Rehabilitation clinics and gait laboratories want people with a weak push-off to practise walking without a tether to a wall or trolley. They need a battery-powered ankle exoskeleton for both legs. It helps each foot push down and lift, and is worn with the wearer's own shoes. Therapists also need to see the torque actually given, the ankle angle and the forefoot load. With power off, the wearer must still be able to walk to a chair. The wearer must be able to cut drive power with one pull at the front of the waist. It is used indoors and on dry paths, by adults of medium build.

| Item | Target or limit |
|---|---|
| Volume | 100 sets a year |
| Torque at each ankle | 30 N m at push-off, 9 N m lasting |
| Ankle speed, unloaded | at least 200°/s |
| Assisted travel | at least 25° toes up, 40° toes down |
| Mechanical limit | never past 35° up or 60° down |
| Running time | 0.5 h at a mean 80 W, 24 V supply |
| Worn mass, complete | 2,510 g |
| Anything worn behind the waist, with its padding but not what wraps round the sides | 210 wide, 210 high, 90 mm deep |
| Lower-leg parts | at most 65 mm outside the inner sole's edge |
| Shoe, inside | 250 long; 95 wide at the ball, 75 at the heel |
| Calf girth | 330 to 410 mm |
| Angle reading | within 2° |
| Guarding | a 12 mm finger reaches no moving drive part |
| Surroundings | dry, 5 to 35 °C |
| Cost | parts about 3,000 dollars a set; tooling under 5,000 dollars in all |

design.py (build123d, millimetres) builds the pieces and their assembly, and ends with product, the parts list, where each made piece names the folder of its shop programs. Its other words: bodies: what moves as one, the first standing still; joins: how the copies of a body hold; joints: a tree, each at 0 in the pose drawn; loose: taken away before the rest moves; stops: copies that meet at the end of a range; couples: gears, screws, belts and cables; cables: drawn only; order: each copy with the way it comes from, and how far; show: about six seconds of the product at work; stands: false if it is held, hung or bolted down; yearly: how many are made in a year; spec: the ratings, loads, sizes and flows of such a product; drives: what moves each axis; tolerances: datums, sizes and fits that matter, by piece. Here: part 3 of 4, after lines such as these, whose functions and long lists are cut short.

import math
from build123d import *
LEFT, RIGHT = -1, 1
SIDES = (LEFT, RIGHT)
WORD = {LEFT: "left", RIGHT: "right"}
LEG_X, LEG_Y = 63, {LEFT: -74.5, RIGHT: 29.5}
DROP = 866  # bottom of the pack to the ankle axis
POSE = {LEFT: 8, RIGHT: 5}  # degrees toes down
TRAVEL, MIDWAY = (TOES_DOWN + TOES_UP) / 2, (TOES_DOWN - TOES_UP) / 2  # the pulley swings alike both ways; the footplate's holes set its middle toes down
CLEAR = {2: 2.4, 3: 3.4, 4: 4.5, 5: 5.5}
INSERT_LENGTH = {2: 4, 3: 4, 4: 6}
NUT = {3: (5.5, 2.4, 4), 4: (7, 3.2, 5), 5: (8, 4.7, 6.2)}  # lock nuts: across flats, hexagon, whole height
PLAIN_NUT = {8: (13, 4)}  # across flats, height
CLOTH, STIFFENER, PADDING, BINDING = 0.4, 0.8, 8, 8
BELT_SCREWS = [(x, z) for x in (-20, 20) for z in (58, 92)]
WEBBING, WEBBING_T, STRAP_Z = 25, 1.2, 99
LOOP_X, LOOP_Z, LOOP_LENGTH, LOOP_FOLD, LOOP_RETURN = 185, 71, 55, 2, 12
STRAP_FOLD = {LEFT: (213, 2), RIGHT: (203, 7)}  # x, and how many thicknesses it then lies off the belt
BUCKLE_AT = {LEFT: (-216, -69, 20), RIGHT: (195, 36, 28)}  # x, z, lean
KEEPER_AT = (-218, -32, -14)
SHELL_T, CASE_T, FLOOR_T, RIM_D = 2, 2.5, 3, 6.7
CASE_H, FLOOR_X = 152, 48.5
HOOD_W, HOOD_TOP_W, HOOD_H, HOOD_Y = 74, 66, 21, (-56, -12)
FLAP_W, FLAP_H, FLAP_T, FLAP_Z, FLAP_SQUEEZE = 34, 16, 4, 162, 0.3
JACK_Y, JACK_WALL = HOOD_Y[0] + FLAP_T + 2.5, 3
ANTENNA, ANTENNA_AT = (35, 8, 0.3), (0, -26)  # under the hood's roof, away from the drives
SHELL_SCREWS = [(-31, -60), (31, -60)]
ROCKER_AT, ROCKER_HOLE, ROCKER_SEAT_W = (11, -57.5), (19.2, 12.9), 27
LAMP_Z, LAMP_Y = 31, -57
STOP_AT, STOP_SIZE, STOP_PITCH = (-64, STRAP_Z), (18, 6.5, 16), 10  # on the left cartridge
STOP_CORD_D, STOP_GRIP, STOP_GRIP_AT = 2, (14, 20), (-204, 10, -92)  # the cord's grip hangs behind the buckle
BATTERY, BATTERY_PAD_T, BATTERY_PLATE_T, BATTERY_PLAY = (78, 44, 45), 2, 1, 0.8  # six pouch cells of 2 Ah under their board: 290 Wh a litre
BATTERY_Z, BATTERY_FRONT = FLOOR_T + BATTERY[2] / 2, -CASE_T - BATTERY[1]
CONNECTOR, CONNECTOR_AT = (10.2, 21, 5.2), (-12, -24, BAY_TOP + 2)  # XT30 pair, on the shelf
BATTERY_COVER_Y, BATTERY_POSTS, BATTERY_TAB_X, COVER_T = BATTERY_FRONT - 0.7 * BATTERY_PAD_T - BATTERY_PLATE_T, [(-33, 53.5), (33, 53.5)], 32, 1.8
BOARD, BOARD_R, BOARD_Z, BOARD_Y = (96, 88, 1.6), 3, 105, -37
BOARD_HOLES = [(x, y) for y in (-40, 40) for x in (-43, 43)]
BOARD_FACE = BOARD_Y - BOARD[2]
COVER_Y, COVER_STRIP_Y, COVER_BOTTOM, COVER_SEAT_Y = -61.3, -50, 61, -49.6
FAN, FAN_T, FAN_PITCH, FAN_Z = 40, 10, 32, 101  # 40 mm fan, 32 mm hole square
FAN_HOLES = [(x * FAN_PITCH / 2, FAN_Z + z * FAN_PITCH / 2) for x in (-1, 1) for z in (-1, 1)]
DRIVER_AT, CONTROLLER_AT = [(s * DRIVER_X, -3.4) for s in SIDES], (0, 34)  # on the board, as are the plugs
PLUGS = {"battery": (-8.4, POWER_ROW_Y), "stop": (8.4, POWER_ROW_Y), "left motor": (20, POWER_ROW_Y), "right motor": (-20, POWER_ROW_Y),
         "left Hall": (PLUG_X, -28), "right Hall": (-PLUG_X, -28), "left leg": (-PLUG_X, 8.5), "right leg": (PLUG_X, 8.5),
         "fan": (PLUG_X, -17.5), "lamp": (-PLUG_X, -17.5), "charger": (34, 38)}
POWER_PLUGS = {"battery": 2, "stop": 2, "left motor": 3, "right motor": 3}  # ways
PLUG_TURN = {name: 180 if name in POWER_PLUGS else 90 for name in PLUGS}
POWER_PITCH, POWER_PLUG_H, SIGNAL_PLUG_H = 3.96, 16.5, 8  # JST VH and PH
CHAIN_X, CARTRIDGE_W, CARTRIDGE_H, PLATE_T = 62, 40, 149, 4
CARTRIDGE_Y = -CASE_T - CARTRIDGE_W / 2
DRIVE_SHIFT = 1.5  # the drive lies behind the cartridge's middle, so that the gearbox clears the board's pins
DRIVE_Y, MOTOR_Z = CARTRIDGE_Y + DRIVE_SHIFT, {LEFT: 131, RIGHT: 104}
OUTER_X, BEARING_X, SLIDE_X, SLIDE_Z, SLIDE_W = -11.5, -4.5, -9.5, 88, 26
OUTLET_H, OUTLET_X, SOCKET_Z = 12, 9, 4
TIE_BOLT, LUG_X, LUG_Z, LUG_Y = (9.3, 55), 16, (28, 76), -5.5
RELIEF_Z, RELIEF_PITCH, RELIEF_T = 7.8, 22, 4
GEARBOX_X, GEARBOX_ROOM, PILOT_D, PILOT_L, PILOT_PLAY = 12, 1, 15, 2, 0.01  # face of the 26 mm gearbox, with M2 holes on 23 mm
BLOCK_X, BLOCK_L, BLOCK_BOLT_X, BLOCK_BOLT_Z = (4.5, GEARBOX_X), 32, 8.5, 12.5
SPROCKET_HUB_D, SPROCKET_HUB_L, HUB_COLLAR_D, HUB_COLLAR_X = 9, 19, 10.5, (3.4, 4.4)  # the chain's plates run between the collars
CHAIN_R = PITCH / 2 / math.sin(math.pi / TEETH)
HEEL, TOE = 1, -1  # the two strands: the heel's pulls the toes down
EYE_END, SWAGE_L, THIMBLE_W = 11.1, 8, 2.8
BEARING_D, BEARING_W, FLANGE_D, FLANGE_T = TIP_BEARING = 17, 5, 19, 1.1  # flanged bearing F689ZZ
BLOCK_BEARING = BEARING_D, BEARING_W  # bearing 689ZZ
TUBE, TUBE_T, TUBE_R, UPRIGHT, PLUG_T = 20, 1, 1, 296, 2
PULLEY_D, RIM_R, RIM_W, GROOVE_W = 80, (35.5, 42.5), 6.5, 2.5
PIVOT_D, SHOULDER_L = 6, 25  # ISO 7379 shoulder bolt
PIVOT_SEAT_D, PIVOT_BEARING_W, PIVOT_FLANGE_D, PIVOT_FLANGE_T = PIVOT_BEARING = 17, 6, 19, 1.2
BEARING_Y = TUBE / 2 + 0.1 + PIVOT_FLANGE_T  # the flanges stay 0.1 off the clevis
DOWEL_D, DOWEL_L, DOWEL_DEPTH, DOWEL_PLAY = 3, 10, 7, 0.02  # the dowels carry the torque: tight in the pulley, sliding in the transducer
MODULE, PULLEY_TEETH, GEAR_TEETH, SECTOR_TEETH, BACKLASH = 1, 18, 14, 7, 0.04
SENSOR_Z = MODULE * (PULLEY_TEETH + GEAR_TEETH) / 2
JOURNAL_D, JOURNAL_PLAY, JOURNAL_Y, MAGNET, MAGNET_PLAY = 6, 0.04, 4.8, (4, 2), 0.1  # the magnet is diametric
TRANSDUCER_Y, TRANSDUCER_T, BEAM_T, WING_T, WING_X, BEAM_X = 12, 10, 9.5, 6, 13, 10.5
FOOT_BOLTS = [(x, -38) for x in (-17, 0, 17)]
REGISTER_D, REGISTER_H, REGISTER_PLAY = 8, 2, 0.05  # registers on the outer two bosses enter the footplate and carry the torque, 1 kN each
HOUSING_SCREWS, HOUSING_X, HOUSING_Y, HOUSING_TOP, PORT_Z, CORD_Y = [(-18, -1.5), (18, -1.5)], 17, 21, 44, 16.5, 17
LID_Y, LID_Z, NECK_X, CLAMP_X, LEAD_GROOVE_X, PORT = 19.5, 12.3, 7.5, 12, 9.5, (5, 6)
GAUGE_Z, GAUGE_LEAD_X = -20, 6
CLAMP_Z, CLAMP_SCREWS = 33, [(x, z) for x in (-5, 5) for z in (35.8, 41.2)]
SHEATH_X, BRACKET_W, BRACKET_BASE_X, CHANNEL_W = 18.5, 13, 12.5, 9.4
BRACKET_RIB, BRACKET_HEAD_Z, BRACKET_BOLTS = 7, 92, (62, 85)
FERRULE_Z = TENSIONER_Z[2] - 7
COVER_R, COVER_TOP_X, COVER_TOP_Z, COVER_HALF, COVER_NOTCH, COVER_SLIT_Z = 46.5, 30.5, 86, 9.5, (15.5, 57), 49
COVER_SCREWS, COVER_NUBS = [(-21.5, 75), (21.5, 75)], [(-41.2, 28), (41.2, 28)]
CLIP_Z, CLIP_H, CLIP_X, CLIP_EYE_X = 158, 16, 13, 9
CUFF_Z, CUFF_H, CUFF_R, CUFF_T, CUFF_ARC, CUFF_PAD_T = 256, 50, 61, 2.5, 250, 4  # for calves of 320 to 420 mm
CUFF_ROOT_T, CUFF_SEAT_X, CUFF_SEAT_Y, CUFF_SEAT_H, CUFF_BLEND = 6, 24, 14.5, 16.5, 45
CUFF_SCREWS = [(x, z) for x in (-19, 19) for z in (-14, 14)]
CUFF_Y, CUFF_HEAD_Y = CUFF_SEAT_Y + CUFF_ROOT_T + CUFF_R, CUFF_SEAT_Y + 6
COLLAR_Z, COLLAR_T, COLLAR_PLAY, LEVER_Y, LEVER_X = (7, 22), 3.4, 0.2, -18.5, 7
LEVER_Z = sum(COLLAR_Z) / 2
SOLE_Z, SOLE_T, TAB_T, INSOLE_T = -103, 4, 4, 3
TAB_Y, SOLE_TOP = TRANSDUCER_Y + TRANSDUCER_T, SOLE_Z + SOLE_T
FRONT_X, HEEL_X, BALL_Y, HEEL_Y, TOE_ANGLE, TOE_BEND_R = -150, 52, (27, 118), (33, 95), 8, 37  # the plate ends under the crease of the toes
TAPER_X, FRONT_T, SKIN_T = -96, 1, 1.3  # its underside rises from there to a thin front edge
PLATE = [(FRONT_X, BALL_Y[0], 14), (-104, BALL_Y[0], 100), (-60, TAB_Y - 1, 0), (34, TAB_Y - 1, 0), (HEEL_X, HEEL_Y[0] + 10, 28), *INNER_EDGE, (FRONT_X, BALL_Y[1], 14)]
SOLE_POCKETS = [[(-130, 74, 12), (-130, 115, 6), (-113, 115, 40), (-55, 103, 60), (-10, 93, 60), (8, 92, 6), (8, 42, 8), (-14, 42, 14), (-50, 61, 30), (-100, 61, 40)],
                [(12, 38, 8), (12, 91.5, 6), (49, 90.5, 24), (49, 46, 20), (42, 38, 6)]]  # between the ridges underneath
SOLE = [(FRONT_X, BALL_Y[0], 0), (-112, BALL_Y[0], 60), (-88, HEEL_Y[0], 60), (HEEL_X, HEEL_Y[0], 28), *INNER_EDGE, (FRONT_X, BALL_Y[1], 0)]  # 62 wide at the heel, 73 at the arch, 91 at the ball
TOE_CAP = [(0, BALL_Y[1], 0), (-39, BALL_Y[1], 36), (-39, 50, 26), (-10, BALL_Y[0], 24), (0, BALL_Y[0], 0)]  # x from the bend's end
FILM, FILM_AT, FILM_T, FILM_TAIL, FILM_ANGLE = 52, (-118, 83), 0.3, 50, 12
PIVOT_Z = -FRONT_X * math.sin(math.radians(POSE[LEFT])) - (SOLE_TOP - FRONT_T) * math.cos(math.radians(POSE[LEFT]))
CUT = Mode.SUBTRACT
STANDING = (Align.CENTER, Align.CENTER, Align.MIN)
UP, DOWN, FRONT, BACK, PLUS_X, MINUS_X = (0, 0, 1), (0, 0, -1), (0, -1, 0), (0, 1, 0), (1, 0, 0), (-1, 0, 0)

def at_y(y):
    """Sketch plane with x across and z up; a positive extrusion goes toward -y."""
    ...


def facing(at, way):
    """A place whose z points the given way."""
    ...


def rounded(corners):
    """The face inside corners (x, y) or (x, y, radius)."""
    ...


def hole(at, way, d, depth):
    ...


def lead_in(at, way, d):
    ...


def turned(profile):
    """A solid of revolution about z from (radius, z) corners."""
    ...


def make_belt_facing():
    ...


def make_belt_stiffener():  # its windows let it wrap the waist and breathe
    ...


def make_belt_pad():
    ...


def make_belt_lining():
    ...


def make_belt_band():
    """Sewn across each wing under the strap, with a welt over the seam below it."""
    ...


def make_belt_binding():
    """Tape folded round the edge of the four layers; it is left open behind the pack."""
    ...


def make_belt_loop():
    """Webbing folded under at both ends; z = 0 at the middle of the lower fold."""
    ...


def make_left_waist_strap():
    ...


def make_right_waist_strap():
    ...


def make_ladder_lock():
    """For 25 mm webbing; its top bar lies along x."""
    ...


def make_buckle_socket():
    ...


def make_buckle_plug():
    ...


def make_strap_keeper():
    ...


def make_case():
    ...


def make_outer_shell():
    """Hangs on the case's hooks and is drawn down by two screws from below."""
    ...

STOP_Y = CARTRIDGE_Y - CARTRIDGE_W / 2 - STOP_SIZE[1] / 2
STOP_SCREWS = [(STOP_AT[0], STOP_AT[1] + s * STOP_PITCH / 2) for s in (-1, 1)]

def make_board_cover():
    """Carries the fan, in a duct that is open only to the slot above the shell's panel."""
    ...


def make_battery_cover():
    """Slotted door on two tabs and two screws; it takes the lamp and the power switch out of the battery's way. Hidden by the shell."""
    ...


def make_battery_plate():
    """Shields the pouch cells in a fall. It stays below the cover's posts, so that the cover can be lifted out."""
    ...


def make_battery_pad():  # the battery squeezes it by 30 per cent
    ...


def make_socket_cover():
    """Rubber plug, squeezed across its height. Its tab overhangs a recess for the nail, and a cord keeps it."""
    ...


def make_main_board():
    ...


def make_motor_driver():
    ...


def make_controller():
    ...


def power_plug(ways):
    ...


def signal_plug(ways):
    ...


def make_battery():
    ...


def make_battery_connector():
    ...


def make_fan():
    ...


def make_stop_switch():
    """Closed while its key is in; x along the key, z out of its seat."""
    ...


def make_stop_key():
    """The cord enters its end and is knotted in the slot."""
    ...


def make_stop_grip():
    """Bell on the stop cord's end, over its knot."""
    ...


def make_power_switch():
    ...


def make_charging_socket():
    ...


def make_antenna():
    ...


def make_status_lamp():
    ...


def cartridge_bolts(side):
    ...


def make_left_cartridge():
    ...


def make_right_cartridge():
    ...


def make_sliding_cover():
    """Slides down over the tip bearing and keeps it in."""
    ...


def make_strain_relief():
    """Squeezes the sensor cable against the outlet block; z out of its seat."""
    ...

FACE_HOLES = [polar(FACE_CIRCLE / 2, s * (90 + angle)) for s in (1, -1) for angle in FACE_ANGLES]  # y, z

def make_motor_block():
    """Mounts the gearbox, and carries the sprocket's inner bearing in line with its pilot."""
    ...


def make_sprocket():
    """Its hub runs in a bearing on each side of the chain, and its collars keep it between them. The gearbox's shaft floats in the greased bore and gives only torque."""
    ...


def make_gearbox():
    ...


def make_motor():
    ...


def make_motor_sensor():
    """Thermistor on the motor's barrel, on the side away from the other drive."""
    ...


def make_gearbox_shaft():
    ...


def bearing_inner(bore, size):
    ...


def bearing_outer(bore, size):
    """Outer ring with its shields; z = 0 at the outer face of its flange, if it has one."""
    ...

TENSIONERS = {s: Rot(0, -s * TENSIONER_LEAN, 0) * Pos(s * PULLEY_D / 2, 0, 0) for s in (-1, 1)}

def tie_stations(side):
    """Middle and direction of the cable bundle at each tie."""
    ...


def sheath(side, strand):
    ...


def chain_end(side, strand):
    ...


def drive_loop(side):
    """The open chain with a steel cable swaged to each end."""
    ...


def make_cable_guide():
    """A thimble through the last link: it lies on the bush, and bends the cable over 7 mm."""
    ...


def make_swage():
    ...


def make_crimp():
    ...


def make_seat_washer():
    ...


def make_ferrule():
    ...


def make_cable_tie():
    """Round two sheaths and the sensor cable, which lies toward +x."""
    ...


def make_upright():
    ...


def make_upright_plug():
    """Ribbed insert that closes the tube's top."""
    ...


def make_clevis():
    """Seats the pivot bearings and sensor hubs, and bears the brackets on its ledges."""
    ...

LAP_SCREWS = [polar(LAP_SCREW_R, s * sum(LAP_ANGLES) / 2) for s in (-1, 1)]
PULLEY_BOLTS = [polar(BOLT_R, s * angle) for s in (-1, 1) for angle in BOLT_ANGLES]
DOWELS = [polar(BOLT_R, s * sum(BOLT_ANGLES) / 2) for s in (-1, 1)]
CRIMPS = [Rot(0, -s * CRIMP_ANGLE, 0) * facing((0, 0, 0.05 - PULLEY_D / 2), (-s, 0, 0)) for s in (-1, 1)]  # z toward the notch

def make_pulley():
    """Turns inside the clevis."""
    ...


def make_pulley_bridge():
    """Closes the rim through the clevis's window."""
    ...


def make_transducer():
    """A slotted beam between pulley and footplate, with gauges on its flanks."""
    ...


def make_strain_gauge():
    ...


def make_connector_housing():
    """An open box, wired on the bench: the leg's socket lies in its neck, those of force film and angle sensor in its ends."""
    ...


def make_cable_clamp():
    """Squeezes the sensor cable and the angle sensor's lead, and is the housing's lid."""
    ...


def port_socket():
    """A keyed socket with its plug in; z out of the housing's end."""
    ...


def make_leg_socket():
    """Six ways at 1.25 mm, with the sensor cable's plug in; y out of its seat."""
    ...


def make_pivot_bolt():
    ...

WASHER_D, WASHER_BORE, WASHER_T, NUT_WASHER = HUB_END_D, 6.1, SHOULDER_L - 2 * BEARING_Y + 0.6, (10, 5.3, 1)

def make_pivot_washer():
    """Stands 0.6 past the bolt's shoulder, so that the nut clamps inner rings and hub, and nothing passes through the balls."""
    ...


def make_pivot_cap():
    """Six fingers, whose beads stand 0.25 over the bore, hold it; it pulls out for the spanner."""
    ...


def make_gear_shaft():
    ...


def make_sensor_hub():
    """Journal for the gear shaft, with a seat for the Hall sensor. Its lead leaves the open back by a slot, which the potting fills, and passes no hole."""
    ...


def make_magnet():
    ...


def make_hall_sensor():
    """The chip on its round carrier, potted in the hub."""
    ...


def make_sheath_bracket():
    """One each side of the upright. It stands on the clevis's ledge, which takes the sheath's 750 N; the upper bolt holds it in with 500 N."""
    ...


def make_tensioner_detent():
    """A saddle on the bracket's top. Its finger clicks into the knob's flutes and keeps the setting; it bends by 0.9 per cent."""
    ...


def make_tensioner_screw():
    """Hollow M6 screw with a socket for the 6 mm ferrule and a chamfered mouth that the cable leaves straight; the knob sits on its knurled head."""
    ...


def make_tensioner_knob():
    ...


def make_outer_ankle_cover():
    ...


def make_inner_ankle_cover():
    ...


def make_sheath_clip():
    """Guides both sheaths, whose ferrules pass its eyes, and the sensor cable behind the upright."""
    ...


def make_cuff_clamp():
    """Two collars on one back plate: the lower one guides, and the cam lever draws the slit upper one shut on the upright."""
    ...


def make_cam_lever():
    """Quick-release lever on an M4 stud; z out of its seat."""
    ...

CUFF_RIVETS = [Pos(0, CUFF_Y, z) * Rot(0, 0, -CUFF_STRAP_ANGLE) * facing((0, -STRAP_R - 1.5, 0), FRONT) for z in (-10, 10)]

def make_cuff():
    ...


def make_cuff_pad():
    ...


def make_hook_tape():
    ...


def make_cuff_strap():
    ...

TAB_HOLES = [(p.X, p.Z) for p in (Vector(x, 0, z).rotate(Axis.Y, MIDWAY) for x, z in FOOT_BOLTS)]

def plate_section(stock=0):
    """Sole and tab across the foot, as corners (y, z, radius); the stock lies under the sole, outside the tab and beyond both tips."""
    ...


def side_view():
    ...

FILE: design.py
def footplate(side):
    """Here an extruded angle, left thick along its root and the ridges and milled thin elsewhere."""
    with BuildPart() as part:
        with BuildSketch(at_y(TAB_Y)):
            add(side_view())
        extrude(amount=TAB_Y - BALL_Y[1] - 1)
        with BuildSketch(Plane.YZ):
            add(rounded(plate_section()))
        extrude(amount=-FRONT_X, both=True, mode=Mode.INTERSECT)
        with BuildSketch():
            add(rounded(PLATE))
        extrude(amount=SOLE_Z, mode=Mode.INTERSECT)
        with BuildSketch(Plane.XY.offset(SOLE_Z)):
            for corners in SOLE_POCKETS:
                add(rounded(corners))
        extrude(amount=SOLE_T - SKIN_T, mode=CUT)
        for x, z in TAB_HOLES:
            hole((x, TAB_Y, z), BACK, CLEAR[5], TAB_T)
        for x, z in TAB_HOLES[::2]:
            hole((x, TAB_Y, z), BACK, REGISTER_D, REGISTER_H + 0.2)
            lead_in((x, TAB_Y, z), BACK, REGISTER_D)
        if side == RIGHT:
            mirror(about=Plane.YZ, mode=Mode.REPLACE)
    return part.part

def insole(side):
    """Runs on past the plate, with its toe turned up."""
    z = SOLE_TOP
    hinge = Axis((FRONT_X, 0, z + INSOLE_T + TOE_BEND_R), BACK)
    with BuildPart() as part:
        with BuildSketch(Plane.XY.offset(z)):
            add(rounded(SOLE))
        extrude(amount=INSOLE_T)
        with BuildSketch(Plane.YZ.offset(FRONT_X)):
            with Locations((sum(BALL_Y) / 2, z + INSOLE_T / 2)):
                Rectangle(BALL_Y[1] - BALL_Y[0], INSOLE_T)
        revolve(axis=hinge, revolution_arc=TOE_ANGLE)
        add(Solid.extrude(Pos(FRONT_X, 0, z) * rounded(TOE_CAP), (0, 0, INSOLE_T)).rotate(hinge, TOE_ANGLE))
        if side == RIGHT:
            mirror(about=Plane.YZ, mode=Mode.REPLACE)
    return part.part


def make_left_footplate():
    return footplate(LEFT)


def make_right_footplate():
    return footplate(RIGHT)


def make_left_insole():
    return insole(LEFT)


def make_right_insole():
    return insole(RIGHT)


def make_force_film():
    """Force-sensing resistor under the first three metatarsal heads; its tail points along +x."""
    with BuildPart() as part:
        with BuildSketch():
            RectangleRounded(FILM, FILM, 6)
            Rectangle(FILM / 2 + FILM_TAIL, 9, align=(Align.MIN, Align.CENTER))
        extrude(amount=FILM_T)
    return part.part


# ======================================================================== Standard parts
def screw(head, d, length):
    """Button (ISO 7380), cap (ISO 4762) or countersunk (ISO 10642) screw."""
    r, tip = d / 2, 0.12 * d
    top = {"button": [(r, 0), (0.95 * d, 0), (0.95 * d, 0.1 * d), (0.75 * d, 0.38 * d), (0.4 * d, 0.55 * d)],
           "cap": [(r, 0), (0.75 * d + 0.4, 0), (0.75 * d + 0.4, 0.9 * d), (0.7 * d + 0.3, d)],
           "countersunk": [(r, -0.62 * d), (1.12 * d, 0)]}[head]
    with BuildPart() as part:
        add(turned([(0, -length), (r - tip, -length), (r, tip - length), *top, (0, top[-1][1])]))
        with BuildSketch(Plane.XY.offset(top[-1][1])):
            RegularPolygon(0.32 * d, 6, major_radius=False)
        extrude(amount=-0.4 * d, mode=CUT)
    return part.part


def lock_nut(d):
    flats, hexagon, height = NUT[d]
    with BuildPart() as part:
        with BuildSketch():
            RegularPolygon(flats / 2, 6, major_radius=False)
        extrude(amount=hexagon)
        Cylinder(0.47 * flats, height, align=STANDING)
        Hole(d / 2)
    return part.part


def plain_nut(d):
    flats, height = PLAIN_NUT[d]
    with BuildPart() as part:
        with BuildSketch():
            RegularPolygon(flats / 2, 6, major_radius=False)
        extrude(amount=height)
        Hole(d / 2)
    return part.part


def make_nut_washer():
    outside, bore, thickness = NUT_WASHER
    return turned([(bore / 2, 0), (outside / 2, 0), (outside / 2, thickness), (bore / 2, thickness)])


def make_dowel():
    r = DOWEL_D / 2
    return turned([(0, 0), (r - 0.15, 0), (r, 0.5), (r, DOWEL_L - 0.5), (r - 0.15, DOWEL_L), (0, DOWEL_L)])


def insert(d):
    return turned([(d / 2, 0), (d / 2 + 0.5, 0), (d / 2 + 0.5, -INSERT_LENGTH[d]), (d / 2, -INSERT_LENGTH[d])])


def make_rivet():
    return turned([(0, 1.8), (1.9, 1.8, 1.9), (2.62, 0), (1.5, 0), (1.5, -4.5), (2.62, -4.5), (1.9, -6.3, 1.9), (0, -6.3)])


# ======================================================================== Places
HERE = Location()
PACK = Pos(0, 0, PIVOT_Z + DROP)
LEGS = {s: Pos(s * LEG_X, LEG_Y[s], PIVOT_Z) for s in SIDES}
FEET = {s: LEGS[s] * Rot(0, s * POSE[s], 0) for s in SIDES}
PULLEYS = {s: LEGS[s] * Rot(0, s * (POSE[s] - MIDWAY), 0) for s in SIDES}
GEARS = {s: LEGS[s] * Pos(0, 0, SENSOR_Z) * Rot(0, 180 + 180 / GEAR_TEETH - s * (POSE[s] - MIDWAY) * PULLEY_TEETH / GEAR_TEETH, 0) for s in SIDES}
CUFFS = {s: LEGS[s] * Pos(0, 0, CUFF_Z) for s in SIDES}
CARTRIDGES = {s: PACK * Pos(s * CHAIN_X, CARTRIDGE_Y, 0) for s in SIDES}
INWARD = {LEFT: CARTRIDGES[LEFT], RIGHT: CARTRIDGES[RIGHT] * Rot(0, 0, 180)}
DRIVES = {s: CARTRIDGES[s] * Pos(0, DRIVE_SHIFT, MOTOR_Z[s]) * Rot(0, 90 + 90 * s, 0) for s in SIDES}
ON_BOARD = PACK * facing((0, BOARD_Y, BOARD_Z), FRONT)
STRANDS = [(side, strand) for side in SIDES for strand in (HEEL, TOE)]


def copies(piece, places):
    return [place * piece for place in places]


def both(frames, piece, *places):
    """Copies for the left side, then for the right."""
    return [frames[side] * place * piece for side in SIDES for place in places or [HERE]]


def in_pack(piece, *places):
    return [PACK * place * piece for place in places]


def along_y(points, y, way):
    return [facing((x, y, z), way) for x, z in points]


def plug_places(*names):
    return [ON_BOARD * Pos(*PLUGS[name]) * Pos(0, 0, BOARD[2]) * Rot(0, 0, PLUG_TURN[name]) for name in names]


def hanging(x, z, lean, layers):
    return PACK * Pos(x, -layers * WEBBING_T, z) * Rot(0, -lean, 0)


def cartridge_bolt_places(y, way):
    return [CARTRIDGES[s] * facing((-s * x, y, z), way) for s in SIDES for x, z in cartridge_bolts(s)]


def port(end):
    return facing((end * HOUSING_X, LID_Y - PORT[0] / 2, PORT_Z), (end, 0, 0))


def tie_places():
    return [PACK * facing(point, -way) * Rot(0, 0, 90 + 90 * s) for s in SIDES for point, way in tie_stations(s)]


LUGS = [(s * (CHAIN_X - LUG_X), z) for s in SIDES for z in LUG_Z]
BOARD_SCREWS = [(x, BOARD_Z + y) for x, y in BOARD_HOLES]
RELIEF_SCREWS = [(y, RELIEF_Z) for y in (-RELIEF_PITCH / 2, RELIEF_PITCH / 2)]
BOTH_WAYS = [Rot(0, 0, 180), HERE]
PIVOT_BEARINGS = [facing((0, -BEARING_Y, 0), BACK), facing((0, BEARING_Y, 0), FRONT)]

if __name__ == "__main__":
    insert_2, insert_3, insert_4, nut_3 = insert(2), insert(3), insert(4), lock_nut(3)
    button_3x8, cap_2x8 = screw("button", 3, 8), screw("cap", 2, 8)
    assembly = Compound(children=[
        PACK * make_case(),  # Case-1
        PACK * make_outer_shell(),  # Outer shell-1
        PACK * make_board_cover(),  # Board cover-1
        PACK * make_battery_cover(),  # Battery cover-1
        PACK * facing((0, HOOD_Y[0] + FLAP_T, FLAP_Z), FRONT) * make_socket_cover(),  # Socket cover-1
        PACK * facing((0, BATTERY_COVER_Y + BATTERY_PLATE_T, BATTERY_Z), FRONT) * make_battery_plate(),  # Battery plate-1
        *in_pack(make_battery_pad(), *along_y([(-20, BATTERY_Z), (20, BATTERY_Z)], BATTERY_COVER_Y + BATTERY_PLATE_T + BATTERY_PAD_T, FRONT)),  # Battery pad
        *in_pack(insert_3, *along_y(LUGS, LUG_Y, FRONT), *along_y(BOARD_SCREWS, BOARD_Y, FRONT), *along_y(BATTERY_POSTS, BATTERY_COVER_Y, FRONT)),  # Case insert
        *in_pack(insert_4, *along_y(BELT_SCREWS, 0, BACK)),  # Belt insert
        *in_pack(insert_3, *(facing((x, y, FLOOR_T), DOWN) for x, y in SHELL_SCREWS)),  # Shell insert
        *in_pack(button_3x8, *(facing((x, y, 0), DOWN) for x, y in SHELL_SCREWS)),  # Shell screw
        *in_pack(screw("button", 3, 6), *along_y(BATTERY_POSTS, BATTERY_COVER_Y - COVER_T, FRONT)),  # Battery cover screw
        *in_pack(screw("button", 3, 6), *along_y(BOARD_SCREWS[2:], BOARD_FACE, FRONT)),  # Board screw
        *in_pack(screw("button", 3, 16), *along_y(BOARD_SCREWS[:2], COVER_SEAT_Y, FRONT)),  # Board cover screw
        *in_pack(button_3x8, *along_y(LUGS, LUG_Y - PLATE_T, FRONT)),  # Lug screw
        *in_pack(screw("button", 4, 8), *along_y(BELT_SCREWS, CLOTH + STIFFENER, BACK)),  # Belt screw
        # Belt
        PACK * facing((0, CLOTH, 0), FRONT) * make_belt_facing(),  # Belt facing-1
        PACK * facing((0, CLOTH + STIFFENER, 0), FRONT) * make_belt_stiffener(),  # Belt stiffener-1
        PACK * facing((0, CLOTH + STIFFENER + PADDING, 0), FRONT) * make_belt_pad(),  # Belt pad-1
        PACK * facing((0, 2 * CLOTH + STIFFENER + PADDING, 0), FRONT) * make_belt_lining(),  # Belt lining-1
        *in_pack(make_belt_band(), Rot(0, 0, 180) * facing((0, CLOTH, 0), FRONT), facing((0, 0, 0), FRONT)),  # Belt band
        PACK * make_belt_binding(),  # Belt binding-1
        *in_pack(make_belt_loop(), *(Pos(s * LOOP_X, 0, LOOP_Z) for s in SIDES)),  # Belt loop
        *in_pack(make_ladder_lock(), *(Pos(s * LOOP_X, -WEBBING_T - LOOP_FOLD, LOOP_Z) for s in SIDES)),  # Ladder lock
        PACK * make_left_waist_strap(),  # Left waist strap-1
        PACK * make_right_waist_strap(),  # Right waist strap-1
        hanging(*BUCKLE_AT[LEFT], 2) * make_buckle_socket(),  # Buckle socket-1
        hanging(*BUCKLE_AT[RIGHT], STRAP_FOLD[RIGHT][1] - 0.5) * make_buckle_plug(),  # Buckle plug-1
        hanging(*KEEPER_AT, 2) * make_strap_keeper(),  # Strap keeper-1
        # Electrics
        ON_BOARD * make_main_board(),  # Main board-1
        *copies(make_motor_driver(), [ON_BOARD * Pos(*at, BOARD[2]) for at in DRIVER_AT]),  # Motor driver
        ON_BOARD * Pos(*CONTROLLER_AT, BOARD[2]) * make_controller(),  # Controller-1
        *copies(power_plug(2), plug_places("battery", "stop")),  # Power plug
        *copies(power_plug(3), plug_places("left motor", "right motor")),  # Motor plug
        *copies(signal_plug(6), plug_places("left Hall", "right Hall")),  # Hall plug
        *copies(signal_plug(6), plug_places("left leg", "right leg")),  # Leg plug
        *copies(signal_plug(2), plug_places("fan", "lamp", "charger")),  # Small plug
        PACK * Pos(0, BATTERY_FRONT + BATTERY[1] / 2, BATTERY_Z) * make_battery(),  # Battery-1
        PACK * Pos(CONNECTOR_AT) * make_battery_connector(),  # Battery connector-1
        PACK * facing((0, COVER_Y + COVER_T + FAN_T, FAN_Z), FRONT) * make_fan(),  # Fan-1
        *in_pack(screw("button", 3, 16), *along_y(FAN_HOLES, COVER_Y, FRONT)),  # Fan screw
        *in_pack(nut_3, *along_y(FAN_HOLES, COVER_Y + COVER_T + FAN_T, BACK)),  # Fan nut
        PACK * facing((*ROCKER_AT, 0), DOWN) * make_power_switch(),  # Power switch-1
        PACK * facing((0, JACK_Y, FLAP_Z), FRONT) * make_charging_socket(),  # Charging socket-1
        PACK * facing((0, JACK_Y + JACK_WALL, FLAP_Z), BACK) * plain_nut(8),  # Socket nut-1
        PACK * facing((0, LAMP_Y, LAMP_Z), FRONT) * make_status_lamp(),  # Status lamp-1
        PACK * Pos(*ANTENNA_AT, CASE_H + HOOD_H - 2 - ANTENNA[2]) * make_antenna(),  # Antenna-1
        PACK * facing((STOP_AT[0], STOP_Y + STOP_SIZE[1] / 2, STOP_AT[1]), FRONT) * make_stop_switch(),  # Emergency stop switch-1
        PACK * facing((STOP_AT[0] - STOP_SIZE[0] / 2, STOP_Y, STOP_AT[1]), FRONT) * make_stop_key(),  # Emergency stop key-1
        PACK * Pos(STOP_GRIP_AT) * make_stop_grip(),  # Stop cord grip-1
        *in_pack(insert_2, *along_y(STOP_SCREWS, STOP_Y + STOP_SIZE[1] / 2, FRONT)),  # Stop insert
        *in_pack(screw("cap", 2, 10), *along_y(STOP_SCREWS, STOP_Y - STOP_SIZE[1] / 2, FRONT)),  # Stop screw
        # Cartridges
        CARTRIDGES[LEFT] * make_left_cartridge(),  # Left cartridge-1
        CARTRIDGES[RIGHT] * make_right_cartridge(),  # Right cartridge-1
        *both(INWARD, make_sliding_cover()),  # Sliding cover
        *both(INWARD, make_strain_relief(), facing((OUTLET_X, 0, RELIEF_Z), PLUS_X)),  # Strain relief
        *both(INWARD, insert_2, *(facing((OUTLET_X, y, z), PLUS_X) for y, z in RELIEF_SCREWS)),  # Relief insert
        *both(INWARD, cap_2x8, *(facing((OUTLET_X + RELIEF_T, y, z), PLUS_X) for y, z in RELIEF_SCREWS)),  # Relief screw
        *copies(insert_3, cartridge_bolt_places(CARTRIDGE_W / 2, BACK)),  # Cartridge insert
        *copies(screw("cap", 3, CARTRIDGE_W), cartridge_bolt_places(-CARTRIDGE_W / 2, FRONT)),  # Cartridge bolt
        *both(DRIVES, make_motor_sensor()),  # Motor sensor
        *both(DRIVES, make_motor()),  # Motor
        *both(DRIVES, make_gearbox()),  # Gearbox
        *both(DRIVES, make_gearbox_shaft()),  # Gearbox shaft
        *both(DRIVES, make_motor_block()),  # Motor block
        *both(DRIVES, screw("countersunk", 2, 12), *(facing((BLOCK_X[0], y, z), MINUS_X) for y, z in FACE_HOLES)),  # Gearbox screw
        *both(DRIVES, make_sprocket(), facing((0, 0, 0), PLUS_X)),  # Sprocket
        *both(DRIVES, bearing_outer(SPROCKET_HUB_D, TIP_BEARING), facing((SLIDE_X, 0, 0), PLUS_X)),  # Tip bearing outer ring
        *both(DRIVES, bearing_inner(SPROCKET_HUB_D, TIP_BEARING), facing((SLIDE_X, 0, 0), PLUS_X)),  # Tip bearing inner ring
        *both(DRIVES, bearing_outer(SPROCKET_HUB_D, BLOCK_BEARING), facing((BLOCK_X[0], 0, 0), PLUS_X)),  # Block bearing outer ring
        *both(DRIVES, bearing_inner(SPROCKET_HUB_D, BLOCK_BEARING), facing((BLOCK_X[0], 0, 0), PLUS_X)),  # Block bearing inner ring
        # Transmission
        PACK * drive_loop(LEFT),  # Left chain and cables-1
        PACK * drive_loop(RIGHT),  # Right chain and cables-1
        *in_pack(make_cable_guide(), *(Pos(chain_end(*strand)) for strand in STRANDS)),  # Cable guide
        *in_pack(make_swage(), *(Pos(chain_end(*strand)) * Pos(0, 0, -EYE_END - 1.5) for strand in STRANDS)),  # Swage
        PACK * sheath(LEFT, HEEL),  # Left heel sheath-1
        PACK * sheath(LEFT, TOE),  # Left toe sheath-1
        PACK * sheath(RIGHT, HEEL),  # Right heel sheath-1
        PACK * sheath(RIGHT, TOE),  # Right toe sheath-1
        *both(CARTRIDGES, make_ferrule(), *(facing((0, DRIVE_SHIFT + strand * CHAIN_R, SOCKET_Z), DOWN) for strand in (HEEL, TOE))),  # Upper ferrule
        *both(CARTRIDGES, make_seat_washer(), *(Pos(0, DRIVE_SHIFT + strand * CHAIN_R, SOCKET_Z) for strand in (HEEL, TOE))),  # Ferrule washer
        *copies(make_ferrule(), [LEGS[side] * TENSIONERS[-side * strand] * Pos(0, 0, FERRULE_Z) for side, strand in STRANDS]),  # Lower ferrule
        *copies(make_cable_tie(), tie_places()),  # Cable tie
        # Shanks
        *both(LEGS, make_clevis()),  # Clevis
        *both(LEGS, make_upright()),  # Upright
        *both(LEGS, make_upright_plug(), Pos(0, 0, UPRIGHT - PLUG_T)),  # Upright plug
        *both(LEGS, make_sheath_bracket(), *BOTH_WAYS),  # Sheath bracket
        *both(LEGS, screw("cap", 3, 30), *(facing((-BRACKET_BASE_X, 0, z), MINUS_X) for z in BRACKET_BOLTS)),  # Bracket bolt
        *both(LEGS, nut_3, *(facing((BRACKET_BASE_X, 0, z), PLUS_X) for z in BRACKET_BOLTS)),  # Bracket nut
        *both(LEGS, make_tensioner_detent(), *(turn * TENSIONERS[1] for turn in BOTH_WAYS)),  # Tensioner detent
        *both(LEGS, make_tensioner_screw(), *TENSIONERS.values()),  # Tensioner screw
        *both(LEGS, make_tensioner_knob(), *TENSIONERS.values()),  # Tensioner knob
        *both(LEGS, make_sheath_clip(), Pos(0, 0, CLIP_Z)),  # Sheath clip
        *both(LEGS, screw("button", 3, 30), facing((0, -CLIP_X, CLIP_Z), FRONT)),  # Clip bolt
        *both(LEGS, nut_3, facing((0, CLIP_X - 0.5, CLIP_Z), BACK)),  # Clip nut
        *both(LEGS, make_outer_ankle_cover()),  # Outer ankle cover
        *both(LEGS, make_inner_ankle_cover()),  # Inner ankle cover
        *both(LEGS, button_3x8, *along_y(COVER_SCREWS, -COVER_HALF, FRONT)),  # Ankle cover screw
        *both(LEGS, insert_2, *along_y(COVER_NUBS, 0, BACK)),  # Nub insert
        *both(LEGS, cap_2x8, *along_y(COVER_NUBS, 4, BACK)),  # Nub screw
        *both(LEGS, bearing_outer(PIVOT_D, PIVOT_BEARING), *PIVOT_BEARINGS),  # Pivot bearing outer ring
        *both(LEGS, make_sensor_hub(), *(Pos(0, 0, SENSOR_Z) * turn for turn in BOTH_WAYS)),  # Sensor hub
        *both(LEGS, make_hall_sensor(), Pos(0, 0, SENSOR_Z)),  # Hall angle encoder
        *both(GEARS, make_gear_shaft()),  # Gear shaft
        *both(GEARS, make_magnet(), facing((0, JOURNAL_Y, 0), FRONT)),  # Magnet
        # Cuffs
        *both(CUFFS, make_cuff_clamp()),  # Cuff clamp
        *both(CUFFS, make_cam_lever(), facing((LEVER_X, LEVER_Y, LEVER_Z), PLUS_X)),  # Cam lever
        *both(CUFFS, lock_nut(4), facing((-LEVER_X, LEVER_Y, LEVER_Z), MINUS_X)),  # Lever nut
        *both(CUFFS, insert_4, *along_y(CUFF_SCREWS, CUFF_SEAT_Y, BACK)),  # Cuff insert
        *both(CUFFS, screw("countersunk", 4, 12), *along_y(CUFF_SCREWS, CUFF_HEAD_Y, BACK)),  # Cuff screw
        *both(CUFFS, make_cuff()),  # Cuff
        *both(CUFFS, make_cuff_pad()),  # Cuff pad
        *both(CUFFS, make_hook_tape()),  # Hook tape
        *both(CUFFS, make_cuff_strap()),  # Cuff strap
        *both(CUFFS, make_rivet(), *CUFF_RIVETS),  # Cuff rivet
        # Feet
        *both(PULLEYS, make_pulley()),  # Pulley
        *both(PULLEYS, make_pulley_bridge()),  # Pulley bridge
        *both(PULLEYS, insert_2, *along_y(LAP_SCREWS, RIM_W / 2, BACK)),  # Bridge insert
        *both(PULLEYS, screw("countersunk", 2, 6), *along_y(LAP_SCREWS, -RIM_W / 2, FRONT)),  # Bridge screw
        *both(PULLEYS, make_crimp(), *CRIMPS),  # Crimp
        *both(PULLEYS, make_dowel(), *along_y(DOWELS, TRANSDUCER_Y - DOWEL_L / 2, BACK)),  # Transducer dowel
        *both(PULLEYS, bearing_inner(PIVOT_D, PIVOT_BEARING), *PIVOT_BEARINGS),  # Pivot bearing inner ring
        *both(PULLEYS, make_pivot_bolt(), facing((0, -BEARING_Y, 0), FRONT)),  # Pivot bolt
        *both(PULLEYS, make_pivot_washer(), facing((0, BEARING_Y, 0), BACK)),  # Pivot washer
        *both(PULLEYS, make_nut_washer(), facing((0, BEARING_Y + WASHER_T, 0), BACK)),  # Nut washer
        *both(PULLEYS, lock_nut(5), facing((0, BEARING_Y + WASHER_T + NUT_WASHER[2], 0), BACK)),  # Pivot nut
        *both(PULLEYS, make_pivot_cap(), facing((0, TRANSDUCER_Y + BEAM_T, 0), BACK)),  # Pivot cap
        *both(PULLEYS, make_transducer()),  # Torque transducer
        *both(PULLEYS, make_strain_gauge(), *(facing((s * BEAM_X, TRANSDUCER_Y + BEAM_T / 2, GAUGE_Z), (s, 0, 0)) for s in (-1, 1))),  # Strain gauge
        *both(PULLEYS, screw("countersunk", 3, 20), *along_y(PULLEY_BOLTS, -RIM_W / 2, FRONT)),  # Transducer bolt
        *both(PULLEYS, make_connector_housing()),  # Connector housing
        *both(PULLEYS, button_3x8, *along_y(HOUSING_SCREWS, HOUSING_Y, BACK)),  # Housing screw
        *both(PULLEYS, make_cable_clamp()),  # Cable clamp
        *both(PULLEYS, insert_2, *along_y(CLAMP_SCREWS, CORD_Y, BACK)),  # Clamp insert
        *both(PULLEYS, cap_2x8, *along_y(CLAMP_SCREWS, HOUSING_Y, BACK)),  # Clamp screw
        *copies(port_socket(), [PULLEYS[s] * port(s) for s in SIDES]),  # Film socket
        *copies(port_socket(), [PULLEYS[s] * port(-s) for s in SIDES]),  # Angle socket
        *both(PULLEYS, make_leg_socket(), Pos(0, TRANSDUCER_Y + 1.2, PORT_Z + 1.5)),  # Leg socket
        *both(PULLEYS, screw("button", 5, 12), *along_y(FOOT_BOLTS, TAB_Y + TAB_T, BACK)),  # Thread-locked footplate screw
        FEET[LEFT] * make_left_footplate(),  # Left footplate-1
        FEET[RIGHT] * make_right_footplate(),  # Right footplate-1
        FEET[LEFT] * make_left_insole(),  # Left insole-1
        FEET[RIGHT] * make_right_insole(),  # Right insole-1
        *copies(make_force_film(), [FEET[s] * Pos(-s * FILM_AT[0], FILM_AT[1], SOLE_TOP) * Rot(0, 0, -90 - s * (90 - FILM_ANGLE)) for s in SIDES]),  # Force film
    ])


# ======================================================================== Product
def of(name, side, count=1):
    """The copies of a piece that one side has."""
    return [f"{name}-{k + 1 + count * (side == RIGHT)}" for k in range(count)]


def one(name, side):
    return of(name, side)[0]


def every(name, count):
    return [f"{name}-{k + 1}" for k in range(count)]


def handed(name, side):
    return f"{WORD[side].title()} {name}-1"


def joined(names, host, how):
    return [[name, host, how] for name in names]


def put(names, way=None, travel=30, **more):
    return {"put": [names] if isinstance(names, str) else names, **({"from": list(way), "travel": travel} if way else {}), **more}


def fitted(name, steps, way=None, travel=30, **more):
    """Built aside, then put on."""
    return [{"group": name, "steps": steps}, put("@" + name, way, travel, **more)]


def spot(frame, point=(0, 0, 0)):
    return [round(v, 3) for v in (frame * Pos(*point)).position]


def heading(frame, way):
    return [round(v, 4) for v in ((frame * Pos(*way)).position - frame.position).normalized()]


def thread(male, d, pitch, start, end):
    return {"male": male, "d": d, "pitch": pitch, "from": list(start), "to": list(end)}


GREY, DARK, BLACK, PURPLE = "#505354 plastic", "#3a3c3c plastic", "#1b1c1c plastic", "#6a55a0 plastic"
CLOTH_BLACK, CARBON = "#1a1e1b fabric", "#262626 paint"
MADE = {
    "Case": ("PA12", DARK), "Outer shell": ("PA12", GREY), "Board cover": ("PA12", "#5a5a5c plastic"), "Battery cover": ("PA12", DARK),
    "Socket cover": ("rubber EPDM", "black rubber"), "Battery plate": ("aluminium 6061-T6", "aluminium"), "Battery pad": ("foam", "black foam"), "Main board": ("FR4", "#3b2a66 plastic"),
    "Belt facing": ("fabric", CLOTH_BLACK), "Belt stiffener": ("ABS", BLACK), "Belt pad": ("foam", "black foam"), "Belt lining": ("fabric", CLOTH_BLACK),
    "Belt band": ("fabric", "#242625 fabric"), "Belt loop": ("fabric", "#55408a fabric"),
    "Left cartridge": ("PA12", BLACK), "Right cartridge": ("PA12", BLACK), "Sliding cover": ("PA12", DARK), "Strain relief": ("PA12", DARK),
    "Motor block": ("aluminium 6061-T6", "aluminium"), "Sprocket": ("alloy steel 42CrMo4", "blackened steel"),
    "Upright": ("aluminium 6061-T6", CARBON), "Clevis": ("aluminium 7075-T6", "black anodised aluminium"), "Sheath bracket": ("aluminium 6061-T6", "#48494a paint"), "Sheath clip": ("PA12", GREY),
    "Tensioner screw": ("aluminium 7075-T6", "nickel"), "Tensioner knob": ("PA12", DARK), "Tensioner detent": ("PA12", "#48494a plastic"),
    "Outer ankle cover": ("PA12", GREY), "Inner ankle cover": ("PA12", GREY), "Sensor hub": ("aluminium 6061-T6", "aluminium"), "Gear shaft": ("phenolic laminate", "#6b4a2b plastic"),
    "Cuff clamp": ("PA12", DARK), "Cuff": ("PA12", "#2b2b2b plastic"), "Cuff pad": ("foam", "black foam"),
    "Pulley": ("aluminium 7075-T6", "black anodised aluminium"), "Pulley bridge": ("PA12", DARK), "Pivot washer": ("stainless steel 303", "stainless steel"), "Pivot cap": ("PA12", DARK),
    "Torque transducer": ("aluminium 7075-T6", "aluminium"), "Connector housing": ("PA12", DARK), "Cable clamp": ("PA12", DARK),
    "Left footplate": ("aluminium 7075-T6", CARBON), "Right footplate": ("aluminium 7075-T6", CARBON),
    "Left insole": ("foam", "#383b42 foam"), "Right insole": ("foam", "#383b42 foam"),
}

STANDARD = {
    "INSERT M2x4": ["Stop insert", "Relief insert", "Nub insert", "Bridge insert", "Clamp insert"],
    "INSERT M3x4": ["Case insert", "Shell insert", "Cartridge insert"], "INSERT M4x6": ["Belt insert", "Cuff insert"],
    "ISO7380 M3x6": ["Battery cover screw", "Board screw"], "ISO7380 M3x8": ["Shell screw", "Lug screw", "Housing screw", "Ankle cover screw"],
    "ISO7380 M3x16": ["Board cover screw", "Fan screw"], "ISO7380 M3x30": ["Clip bolt"], "ISO7380 M4x8": ["Belt screw"], "ISO7380 M5x12": ["Thread-locked footplate screw"],
    "ISO4762 M2x8": ["Relief screw", "Nub screw", "Clamp screw"], "ISO4762 M2x10": ["Stop screw"], "ISO4762 M3x30": ["Bracket bolt"], "ISO4762 M3x40": ["Cartridge bolt"],
    "ISO10642 M2x6": ["Bridge screw"], "ISO10642 M2x12": ["Gearbox screw"], "ISO10642 M3x20": ["Transducer bolt"], "ISO10642 M4x12": ["Cuff screw"],
    "ISO10511 M3": ["Bracket nut", "Clip nut", "Fan nut"], "ISO10511 M4": ["Lever nut"], "ISO7040 M5": ["Pivot nut"],
    "ISO7089 M5": ["Nut washer"], "ISO2338 3x10": ["Transducer dowel"],
    "RIVET 3x4.5": ["Cuff rivet"], "MAGNET 4x2": ["Magnet"],
    "SWITCH rocker": ["Power switch"], "JACK 5.5x2.1": ["Charging socket"], "ISO4035 M8x1": ["Socket nut"], "LED 5": ["Status lamp"],
}
GEARMOTOR = "brushless gear motor 22 mm, 24 V 90 W, with Hall sensors, 89:1 high-torque planetary head of 26 mm for 4.5 N m continuous and 8 N m intermittent, shaft with two flats"
BEARINGS = {"Tip": "flanged ball bearing F689ZZ 9x17x5", "Block": "ball bearing 689ZZ 9x17x5", "Pivot": "flanged ball bearing F606ZZ 6x17x6"}
UNITS = {  # name, material, finish, grams
    "Motor": (GEARMOTOR, "steel", "stainless steel", 125), "Gearbox": (GEARMOTOR, "steel", "blackened steel", 117), "Gearbox shaft": (GEARMOTOR, "stainless steel 420", "stainless steel", None),
    **{f"{place} bearing {ring} ring": (sold, "bearing steel 100Cr6", "steel", None) for place, sold in BEARINGS.items() for ring in ("outer", "inner")},
    "Pivot bolt": ("shoulder screw ISO 7379 6x25, M5", "steel", "stainless steel", None),
    **{f"{word} chain and cables": ("roller chain ANSI 25, 17 links, with two 7x19 steel cables of 1.6 mm", "steel", "steel", 38) for word in ("Left", "Right")},
    **{f"{word} {end} sheath": (f"lined Bowden cable sheath 5 mm, {word.lower()} {end} length", "plastic", PURPLE, 34) for word in ("Left", "Right") for end in ("heel", "toe")},
    "Upper ferrule": ("sheath ferrule 5 mm", "brass", "nickel", None), "Lower ferrule": ("sheath ferrule 5 mm", "brass", "nickel", None),
    "Swage": ("oval swage sleeve for 1.6 mm cable", "copper", "tin", None), "Crimp": ("stop sleeve for 1.6 mm cable", "copper", "copper", None),
    "Ferrule washer": ("washer DIN 9021 M2.5", "stainless steel 304", "stainless steel", None),
    "Cable guide": ("wire rope thimble for 1.6 mm cable", "stainless steel 316", "stainless steel", None),
    "Upright plug": ("ribbed insert for square tube 20 x 20 x 1", "LDPE", BLACK, None),
    "Cable tie": ("cable tie 2.5 mm", "PA6", BLACK, None),
    "Battery": ("lithium-ion battery 24 V 2 Ah, six pouch cells, with protection board and thermistor", "plastic", "#1f4fa8 plastic", 275),
    "Battery connector": ("XT30 socket and plug 15 A", "PA6", "yellow plastic", 2),
    "Motor driver": ("brushless servo driver module 50 V 8 A, 15 A peak", "FR4", "#1f8a70 paint", 16), "Controller": ("microcontroller module Teensy 3.6", "FR4", "#2c6b4f paint", 5),
    "Power plug": ("JST VH 2-way header and plug 10 A", "PA6", "white plastic", None), "Motor plug": ("JST VH 3-way header and plug 10 A", "PA6", "white plastic", None),
    "Hall plug": ("JST PH 6-way header and plug", "PA6", "white plastic", None), "Leg plug": ("JST PH 6-way header and plug", "PA6", "white plastic", None),
    "Small plug": ("JST PH 2-way header and plug", "PA6", "white plastic", None), "Film socket": ("2-way socket and plug, 2 mm pitch", "PA6", BLACK, None),
    "Angle socket": ("3-way socket and plug, 1.25 mm pitch", "PA6", BLACK, None), "Leg socket": ("6-way socket and plug, 1.25 mm pitch", "PA6", "white plastic", None),
    "Fan": ("fan 40x40x10, 5 V 0.5 W", "PBT-GF30", BLACK, 13),
    "Motor sensor": ("surface thermistor 10 kohm, to 150 degrees C", "plastic", BLACK, None),
    "Antenna": ("self-adhesive film antenna 2.4 GHz, 35 x 8 mm, with coaxial lead", "PET", BLACK, None),
    "Emergency stop switch": ("emergency pull-stop switch 10 A", "PA6", BLACK, 5), "Emergency stop key": ("pull key for stop switch", "PA6", BLACK, None),
    "Stop cord grip": ("pull-cord bell for 2 mm cord", "PP", "red plastic", None),
    "Hall angle encoder": ("two-axis Hall angle sensor, 360 degrees, analogue output, on a 7 mm carrier", "FR4", BLACK, None), "Strain gauge": ("strain gauge half bridge 350 ohm", "plastic", "#d9a441 plastic", None),
    "Force film": ("force-sensing resistor film 51 mm", "PET", "#8c8c8c plastic", None),
    "Cam lever": ("quick-release cam lever M4x20", "aluminium", "#2b2b2b paint", 8),
    "Belt binding": ("binding tape 30 mm", "fabric", "#242625 fabric", None), "Hook tape": ("hook tape 38 mm", "fabric", CLOTH_BLACK, None), "Cuff strap": ("loop strap 38 mm", "fabric", CLOTH_BLACK, None),
    "Left waist strap": ("webbing 25 x 420 mm", "fabric", "#323436 fabric", None), "Right waist strap": ("webbing 25 x 370 mm", "fabric", "#323436 fabric", None),
    "Strap keeper": ("elastic keeper loop for 25 mm webbing", "fabric", CLOTH_BLACK, None), "Ladder lock": ("ladder lock 25 mm", "acetal (POM)", DARK, None),
    "Buckle socket": ("side-release buckle 25 mm, socket", "acetal (POM)", DARK, None), "Buckle plug": ("side-release buckle 25 mm, plug", "acetal (POM)", DARK, None),
}
PIECES = {
    **{name: {"folder": name.lower().replace(" ", "_"), "material": material, "finish": finish} for name, (material, finish) in MADE.items()},
    **{name: {"bought": size} for size, names in STANDARD.items() for name in names},
    **{name: {"bought": sold, "material": material, "finish": finish, **({"grams": grams} if grams else {})} for name, (sold, material, finish, grams) in UNITS.items()},
}
PIECES["Pivot cap"]["flexible"] = True  # only its 1 mm fingers bend
PIECES["Gearbox"]["threads"] = [thread(False, 2, 0.4, (GEARBOX_X, y, z), (GEARBOX_X + 5, y, z)) for y, z in FACE_HOLES]
PIECES["Pivot bolt"]["threads"] = [thread(True, 5, 0.8, (0, 0, -SHOULDER_L), (0, 0, -SHOULDER_L - 9.5))]
PIECES["Cam lever"]["threads"] = [thread(True, 4, 0.7, (0, 0, -6), (0, 0, -2 * LEVER_X - 6))]
ON_BOARD_COPIES = [copy for name in ("Motor driver", "Power plug", "Motor plug", "Hall plug", "Leg plug") for copy in every(name, 2)] + every("Small plug", 3) + ["Controller-1"]


def foot_body(side):
    counts = {"Pulley": 1, "Pulley bridge": 1, "Bridge insert": 2, "Bridge screw": 2, "Crimp": 2, "Transducer dowel": 2, "Pivot bearing inner ring": 2, "Pivot bolt": 1, "Pivot washer": 1, "Nut washer": 1, "Pivot nut": 1,
              "Pivot cap": 1, "Torque transducer": 1, "Strain gauge": 2, "Transducer bolt": 4, "Connector housing": 1, "Housing screw": 2, "Cable clamp": 1, "Clamp insert": 4,
              "Clamp screw": 4, "Film socket": 1, "Angle socket": 1, "Leg socket": 1, "Thread-locked footplate screw": 3, "Force film": 1}
    return [copy for name, count in counts.items() for copy in of(name, side, count)] + [handed("footplate", side), handed("insole", side)]


def sheaths(side):
    return [handed(f"{end} sheath", side) for end in ("heel", "toe")]


def side_joins(side):
    frame, loop, upright, clevis = handed("cartridge", side), handed("chain and cables", side), one("Upright", side), one("Clevis", side)
    return [
        *joined(of("Cartridge insert", side, 3) + of("Relief insert", side, 2), frame, "press"),
        *joined(of("Swage", side, 2), loop, "crimp"), *joined(of("Cable guide", side, 2), loop, "linked"),
        *([ferrule, hose, "crimp"] for name in ("Upper ferrule", "Lower ferrule") for ferrule, hose in zip(of(name, side, 2), sheaths(side))),
        *joined(of("Cable tie", side, 3), sheaths(side)[0], "tie"),
        [upright, clevis, "glue"], [one("Upright plug", side), upright, "press"],  # epoxy all round the spigot
        *joined(of("Pivot bearing outer ring", side, 2) + of("Sensor hub", side, 2), clevis, "glue"),  # retaining compound; it sets with the pivot's nut drawn up, so the balls carry no end load
        [one("Hall angle encoder", side), of("Sensor hub", side, 2)[1], "glue"], [one("Magnet", side), one("Gear shaft", side), "glue"],
        [one("Motor sensor", side), one("Motor", side), "glue"],
        *([detent, bracket, "glue"] for detent, bracket in zip(of("Tensioner detent", side, 2), of("Sheath bracket", side, 2))),
        *joined(of("Nub insert", side, 2), one("Outer ankle cover", side), "press"),
        *([knob, stem, "press"] for knob, stem in zip(of("Tensioner knob", side, 2), of("Tensioner screw", side, 2))),
        [one("Cuff clamp", side), upright, "clamp"], *joined(of("Cuff insert", side, 4), one("Cuff clamp", side), "press"),
        *joined(of("Cuff pad", side) + of("Hook tape", side), one("Cuff", side), "glue"),
        *joined(of("Bridge insert", side, 2), one("Pulley bridge", side), "press"), *joined(of("Transducer dowel", side, 2), one("Pulley", side), "press"),
        *joined(of("Strain gauge", side, 2), one("Torque transducer", side), "glue"), [one("Pivot cap", side), one("Torque transducer", side), "press"],
        *joined(of("Clamp insert", side, 4), one("Connector housing", side), "press"),
        *joined(of("Film socket", side) + of("Angle socket", side) + of("Leg socket", side), one("Connector housing", side), "glue"),
        *joined([one("Force film", side), handed("insole", side)], handed("footplate", side), "glue"),
        *joined(of("Belt band", side) + of("Belt loop", side) + [handed("waist strap", side)], "Belt facing-1", "sew"),
        [one("Ladder lock", side), one("Belt loop", side), "sew"],  # it hangs in the sewn loop
    ]


def cartridge_steps(side):
    word, inward, outward = WORD[side], (-side, 0, 0), (side, 0, 0)
    mount = [put(of("Motor block", side)), put(of("Block bearing outer ring", side) + of("Block bearing inner ring", side), outward)]
    drive = [*mount, put(of("Gearbox", side) + of("Motor", side) + of("Gearbox shaft", side), inward), put(of("Motor sensor", side), (0, 0, -side)), put(of("Gearbox screw", side, 6), outward), put(of("Sprocket", side), outward)]
    stop = [put(every("Stop insert", 2), FRONT), put("Emergency stop switch-1", FRONT), put(every("Stop screw", 2), FRONT)]
    return [put(handed("cartridge", side)), put(of("Cartridge insert", side, 3), BACK), put(of("Relief insert", side, 2), inward),
            put(of("Tip bearing outer ring", side) + of("Tip bearing inner ring", side), outward), put(of("Sliding cover", side), UP, 70), put(of("Ferrule washer", side, 2), outward),
            # Guides and swages come in on the chain, which is laid round the sprocket here; it is listed with the sheaths
            put(of("Cable guide", side, 2) + of("Swage", side, 2), path=[[0, 0, 31], [-side * 30, 0, 0]]),
            *fitted(f"{word} gearmotor", drive, inward, 40), put(of("Cartridge bolt", side, 3), FRONT, 50),
            put(of("Strain relief", side), inward), put(of("Relief screw", side, 2), inward), *stop * (side == LEFT)]


def leg_steps(side):
    word, hubs, axis = WORD[side], of("Sensor hub", side, 2), {"at": spot(LEGS[side]), "axis": list(BACK)}
    rings = zip(of("Pivot bearing outer ring", side, 2), of("Pivot bearing inner ring", side, 2), (FRONT, BACK))
    down, aim = heading(FEET[side], DOWN), {s: heading(place, UP) for s, place in TENSIONERS.items()}
    tensioners = list(zip(aim, *(of(name, side, 2) for name in ("Sheath bracket", "Tensioner detent", "Tensioner screw", "Tensioner knob"))))
    return [
        put(of("Clevis", side)), put(of("Upright", side), UP, 45),
        *(step for s, bracket, detent, stem, knob in tensioners for step in fitted(f"{bracket} with detent", [put(bracket), put(detent, aim[s])], (s, 0, 0))),
        put(of("Bracket bolt", side, 2), MINUS_X, 60), put(of("Bracket nut", side, 2), PLUS_X),
        *(step for s, bracket, detent, stem, knob in tensioners for step in fitted(f"{stem} with knob", [put(stem), put(knob, aim[s])], path=[[20 * v for v in aim[s]], [20 * s, 0, 0]])),
        *fitted(f"{word} gear shaft", [put(of("Gear shaft", side)), put(of("Magnet", side), BACK)], DOWN, 45), put(hubs[0], FRONT),
        *fitted(f"{word} Hall hub", [put(hubs[1]), put(of("Hall angle encoder", side), BACK)], BACK),
        *fitted(f"{word} bridge", [put(of("Pulley bridge", side)), put(of("Bridge insert", side, 2), BACK)], PLUS_X, 50, turn={**axis, "angle": 75}),
        *fitted(f"{word} pulley", [put(of("Pulley", side)), put(of("Transducer dowel", side, 2), BACK)], DOWN, 70),
        put(of("Bridge screw", side, 2), FRONT), *(put([outer, inner], way) for outer, inner, way in rings),
        put(of("Pivot bolt", side), FRONT, 45), put(of("Pivot washer", side), BACK), put(of("Nut washer", side), BACK), put(of("Pivot nut", side), BACK),
        put(of("Inner ankle cover", side), BACK, 40),
        *fitted(f"{word} transducer", [
            put(of("Torque transducer", side)), *(put(copy, path=[heading(PULLEYS[side], (s, 0, 0)), [0, 20, 0]]) for copy, s in zip(of("Strain gauge", side, 2), (-1, 1))),
            *fitted(f"{word} connector", [put(of("Connector housing", side)), put(of("Clamp insert", side, 4), BACK), put(of("Film socket", side) + of("Angle socket", side) + of("Leg socket", side), BACK),
                                          put(of("Cable clamp", side), BACK), put(of("Clamp screw", side, 4), BACK)], BACK), put(of("Housing screw", side, 2), BACK)], BACK),
        put(of("Transducer bolt", side, 4), FRONT, 40), put(of("Pivot cap", side), BACK),
        *fitted(f"{word} footplate", [put(handed("footplate", side)), put(of("Force film", side), [-v for v in down]), put(handed("insole", side), [-v for v in down], 80)], BACK),
        put(of("Thread-locked footplate screw", side, 3), BACK),
        put(of("Sheath clip", side), UP, 160), put(of("Clip nut", side), BACK), put(of("Clip bolt", side), FRONT, 40),
        *fitted(f"{word} cuff", [put(of("Cuff clamp", side)), put(of("Cuff insert", side, 4), BACK), put(of("Cam lever", side), PLUS_X), put(of("Lever nut", side), MINUS_X),
                                 put(of("Cuff", side), BACK), put(of("Cuff screw", side, 4), BACK), put(of("Hook tape", side), in_place="wound"), put(of("Cuff strap", side), in_place="wound"),
                                 put(of("Cuff rivet", side, 2), heading(CUFF_RIVETS[0], UP)), put(of("Cuff pad", side), UP, 60)], UP, 80),
        put(of("Upright plug", side), UP),
        *(put(copy, aim[-side * strand], 12) for copy, strand in zip(of("Lower ferrule", side, 2), (HEEL, TOE)))]


def transmission_steps(side):
    loop = handed("chain and cables", side)
    return [put(of("Upper ferrule", side, 2), DOWN), *fitted(f"{WORD[side]} leg", leg_steps(side), DOWN, 200),
            *(put(hose, in_place="threaded") for hose in sheaths(side)),
            # Each crimp goes on its cable after that is threaded, and is drawn back into its pocket; here it comes first
            put(of("Crimp", side, 2), FRONT, 20),
            put(loop, in_place="threaded"),
            put(of("Cable tie", side, 3), in_place="tied"),
            *fitted(f"{WORD[side]} ankle cover", [put(of("Outer ankle cover", side)), put(of("Nub insert", side, 2), BACK)], FRONT),
            put(of("Ankle cover screw", side, 2), FRONT), put(of("Nub screw", side, 2), BACK)]


BELT_STEPS = [put("Belt facing-1"), put(every("Belt band", 2), FRONT), put("Belt stiffener-1", BACK), put("Belt pad-1", BACK), put("Belt lining-1", BACK), put("Belt binding-1", in_place="wound"),
              put([handed("waist strap", s) for s in SIDES], FRONT), put(every("Belt loop", 2), in_place="threaded"),
              *(put(one("Ladder lock", s), along=one("Belt loop", s)) for s in SIDES), put("Strap keeper-1", in_place="threaded"),
              put("Buckle socket-1", DOWN), put("Buckle plug-1", DOWN)]
BOARD_STEPS = [put("Main board-1"), put(ON_BOARD_COPIES, FRONT)]
ORDER = [
    put("Case-1"), put(every("Case insert", 10), FRONT, 80), put(every("Belt insert", 4), BACK),
    put("Antenna-1", path=[[0, 0, -24], [0, -60, 0]]),
    put("Charging socket-1", FRONT), put("Socket nut-1", path=[[0, 12, 0], [0, 0, -21], [0, -50, 0]]), put("Socket cover-1", FRONT),
    *fitted("belt", BELT_STEPS, BACK), put(every("Belt screw", 4), BACK),
    # The left cartridge comes in low, with its gearbox under the board's upper post, and is lifted into place
    *fitted("left cartridge", cartridge_steps(LEFT), path=[[0, 0, -3.5], [0, -5, 0], [-3, 0, 0], [0, -75, 0]]),
    *fitted("right cartridge", cartridge_steps(RIGHT), FRONT, 80), put(every("Lug screw", 4), FRONT, 80),
    *transmission_steps(LEFT), *transmission_steps(RIGHT),
    *fitted("board", BOARD_STEPS, FRONT, 60), put(every("Board screw", 2), FRONT, 40),
    *fitted("board cover", [put("Board cover-1"), put("Fan-1", BACK), put(every("Fan screw", 4), FRONT), put(every("Fan nut", 4), BACK)], path=[[0, 0, -2.5], [0, -40, 0]]), put(every("Board cover screw", 2), FRONT),
    put("Battery connector-1", FRONT, 50), put("Battery-1", FRONT, 80),
    *fitted("battery cover", [put("Battery cover-1"), put("Battery plate-1", BACK), put(every("Battery pad", 2), BACK), put("Status lamp-1", FRONT), put("Power switch-1", DOWN)], path=[[0, 0, 2.7], [0, -40, 0]]),
    put(every("Battery cover screw", 2), FRONT),
    *fitted("shell", [put("Outer shell-1"), put(every("Shell insert", 2), DOWN)], path=[[0, 0, 3.5], [0, -80, 0]]), put(every("Shell screw", 2), DOWN),
    put("Emergency stop key-1", MINUS_X, 40), put("Stop cord grip-1", BACK),
]


def lead(d, finish, *stations):
    """A cable through (body, frame, point, direction); a station of two items lies in the pack."""
    full = [station if len(station) == 4 else ("frame", PACK, *station) for station in stations]
    return {"d": d, "finish": finish, "through": [[body, spot(frame, point), heading(frame, way)] for body, frame, point, way in full]}


def plug_end(name, shift=0, rise=0):
    x, y = PLUGS[name]
    return (x + shift, BOARD_FACE - (POWER_PLUG_H if name in POWER_PLUGS else SIGNAL_PLUG_H), BOARD_Z + y + rise), BACK


def under_board(x):
    return (x, BOARD_Y, UNDER_BOARD), FRONT


def to_power_row(name, shift):
    """Under the board's edge, up through the gap in the covers, and back into the plug."""
    x = PLUGS[name][0] + shift
    return under_board(x), ((x, -52, UNDER_BOARD), FRONT), ((x, -62, 64), UP), plug_end(name, shift)


def reverse(*stations):
    return [(point, -Vector(way)) for point, way in reversed(stations)]
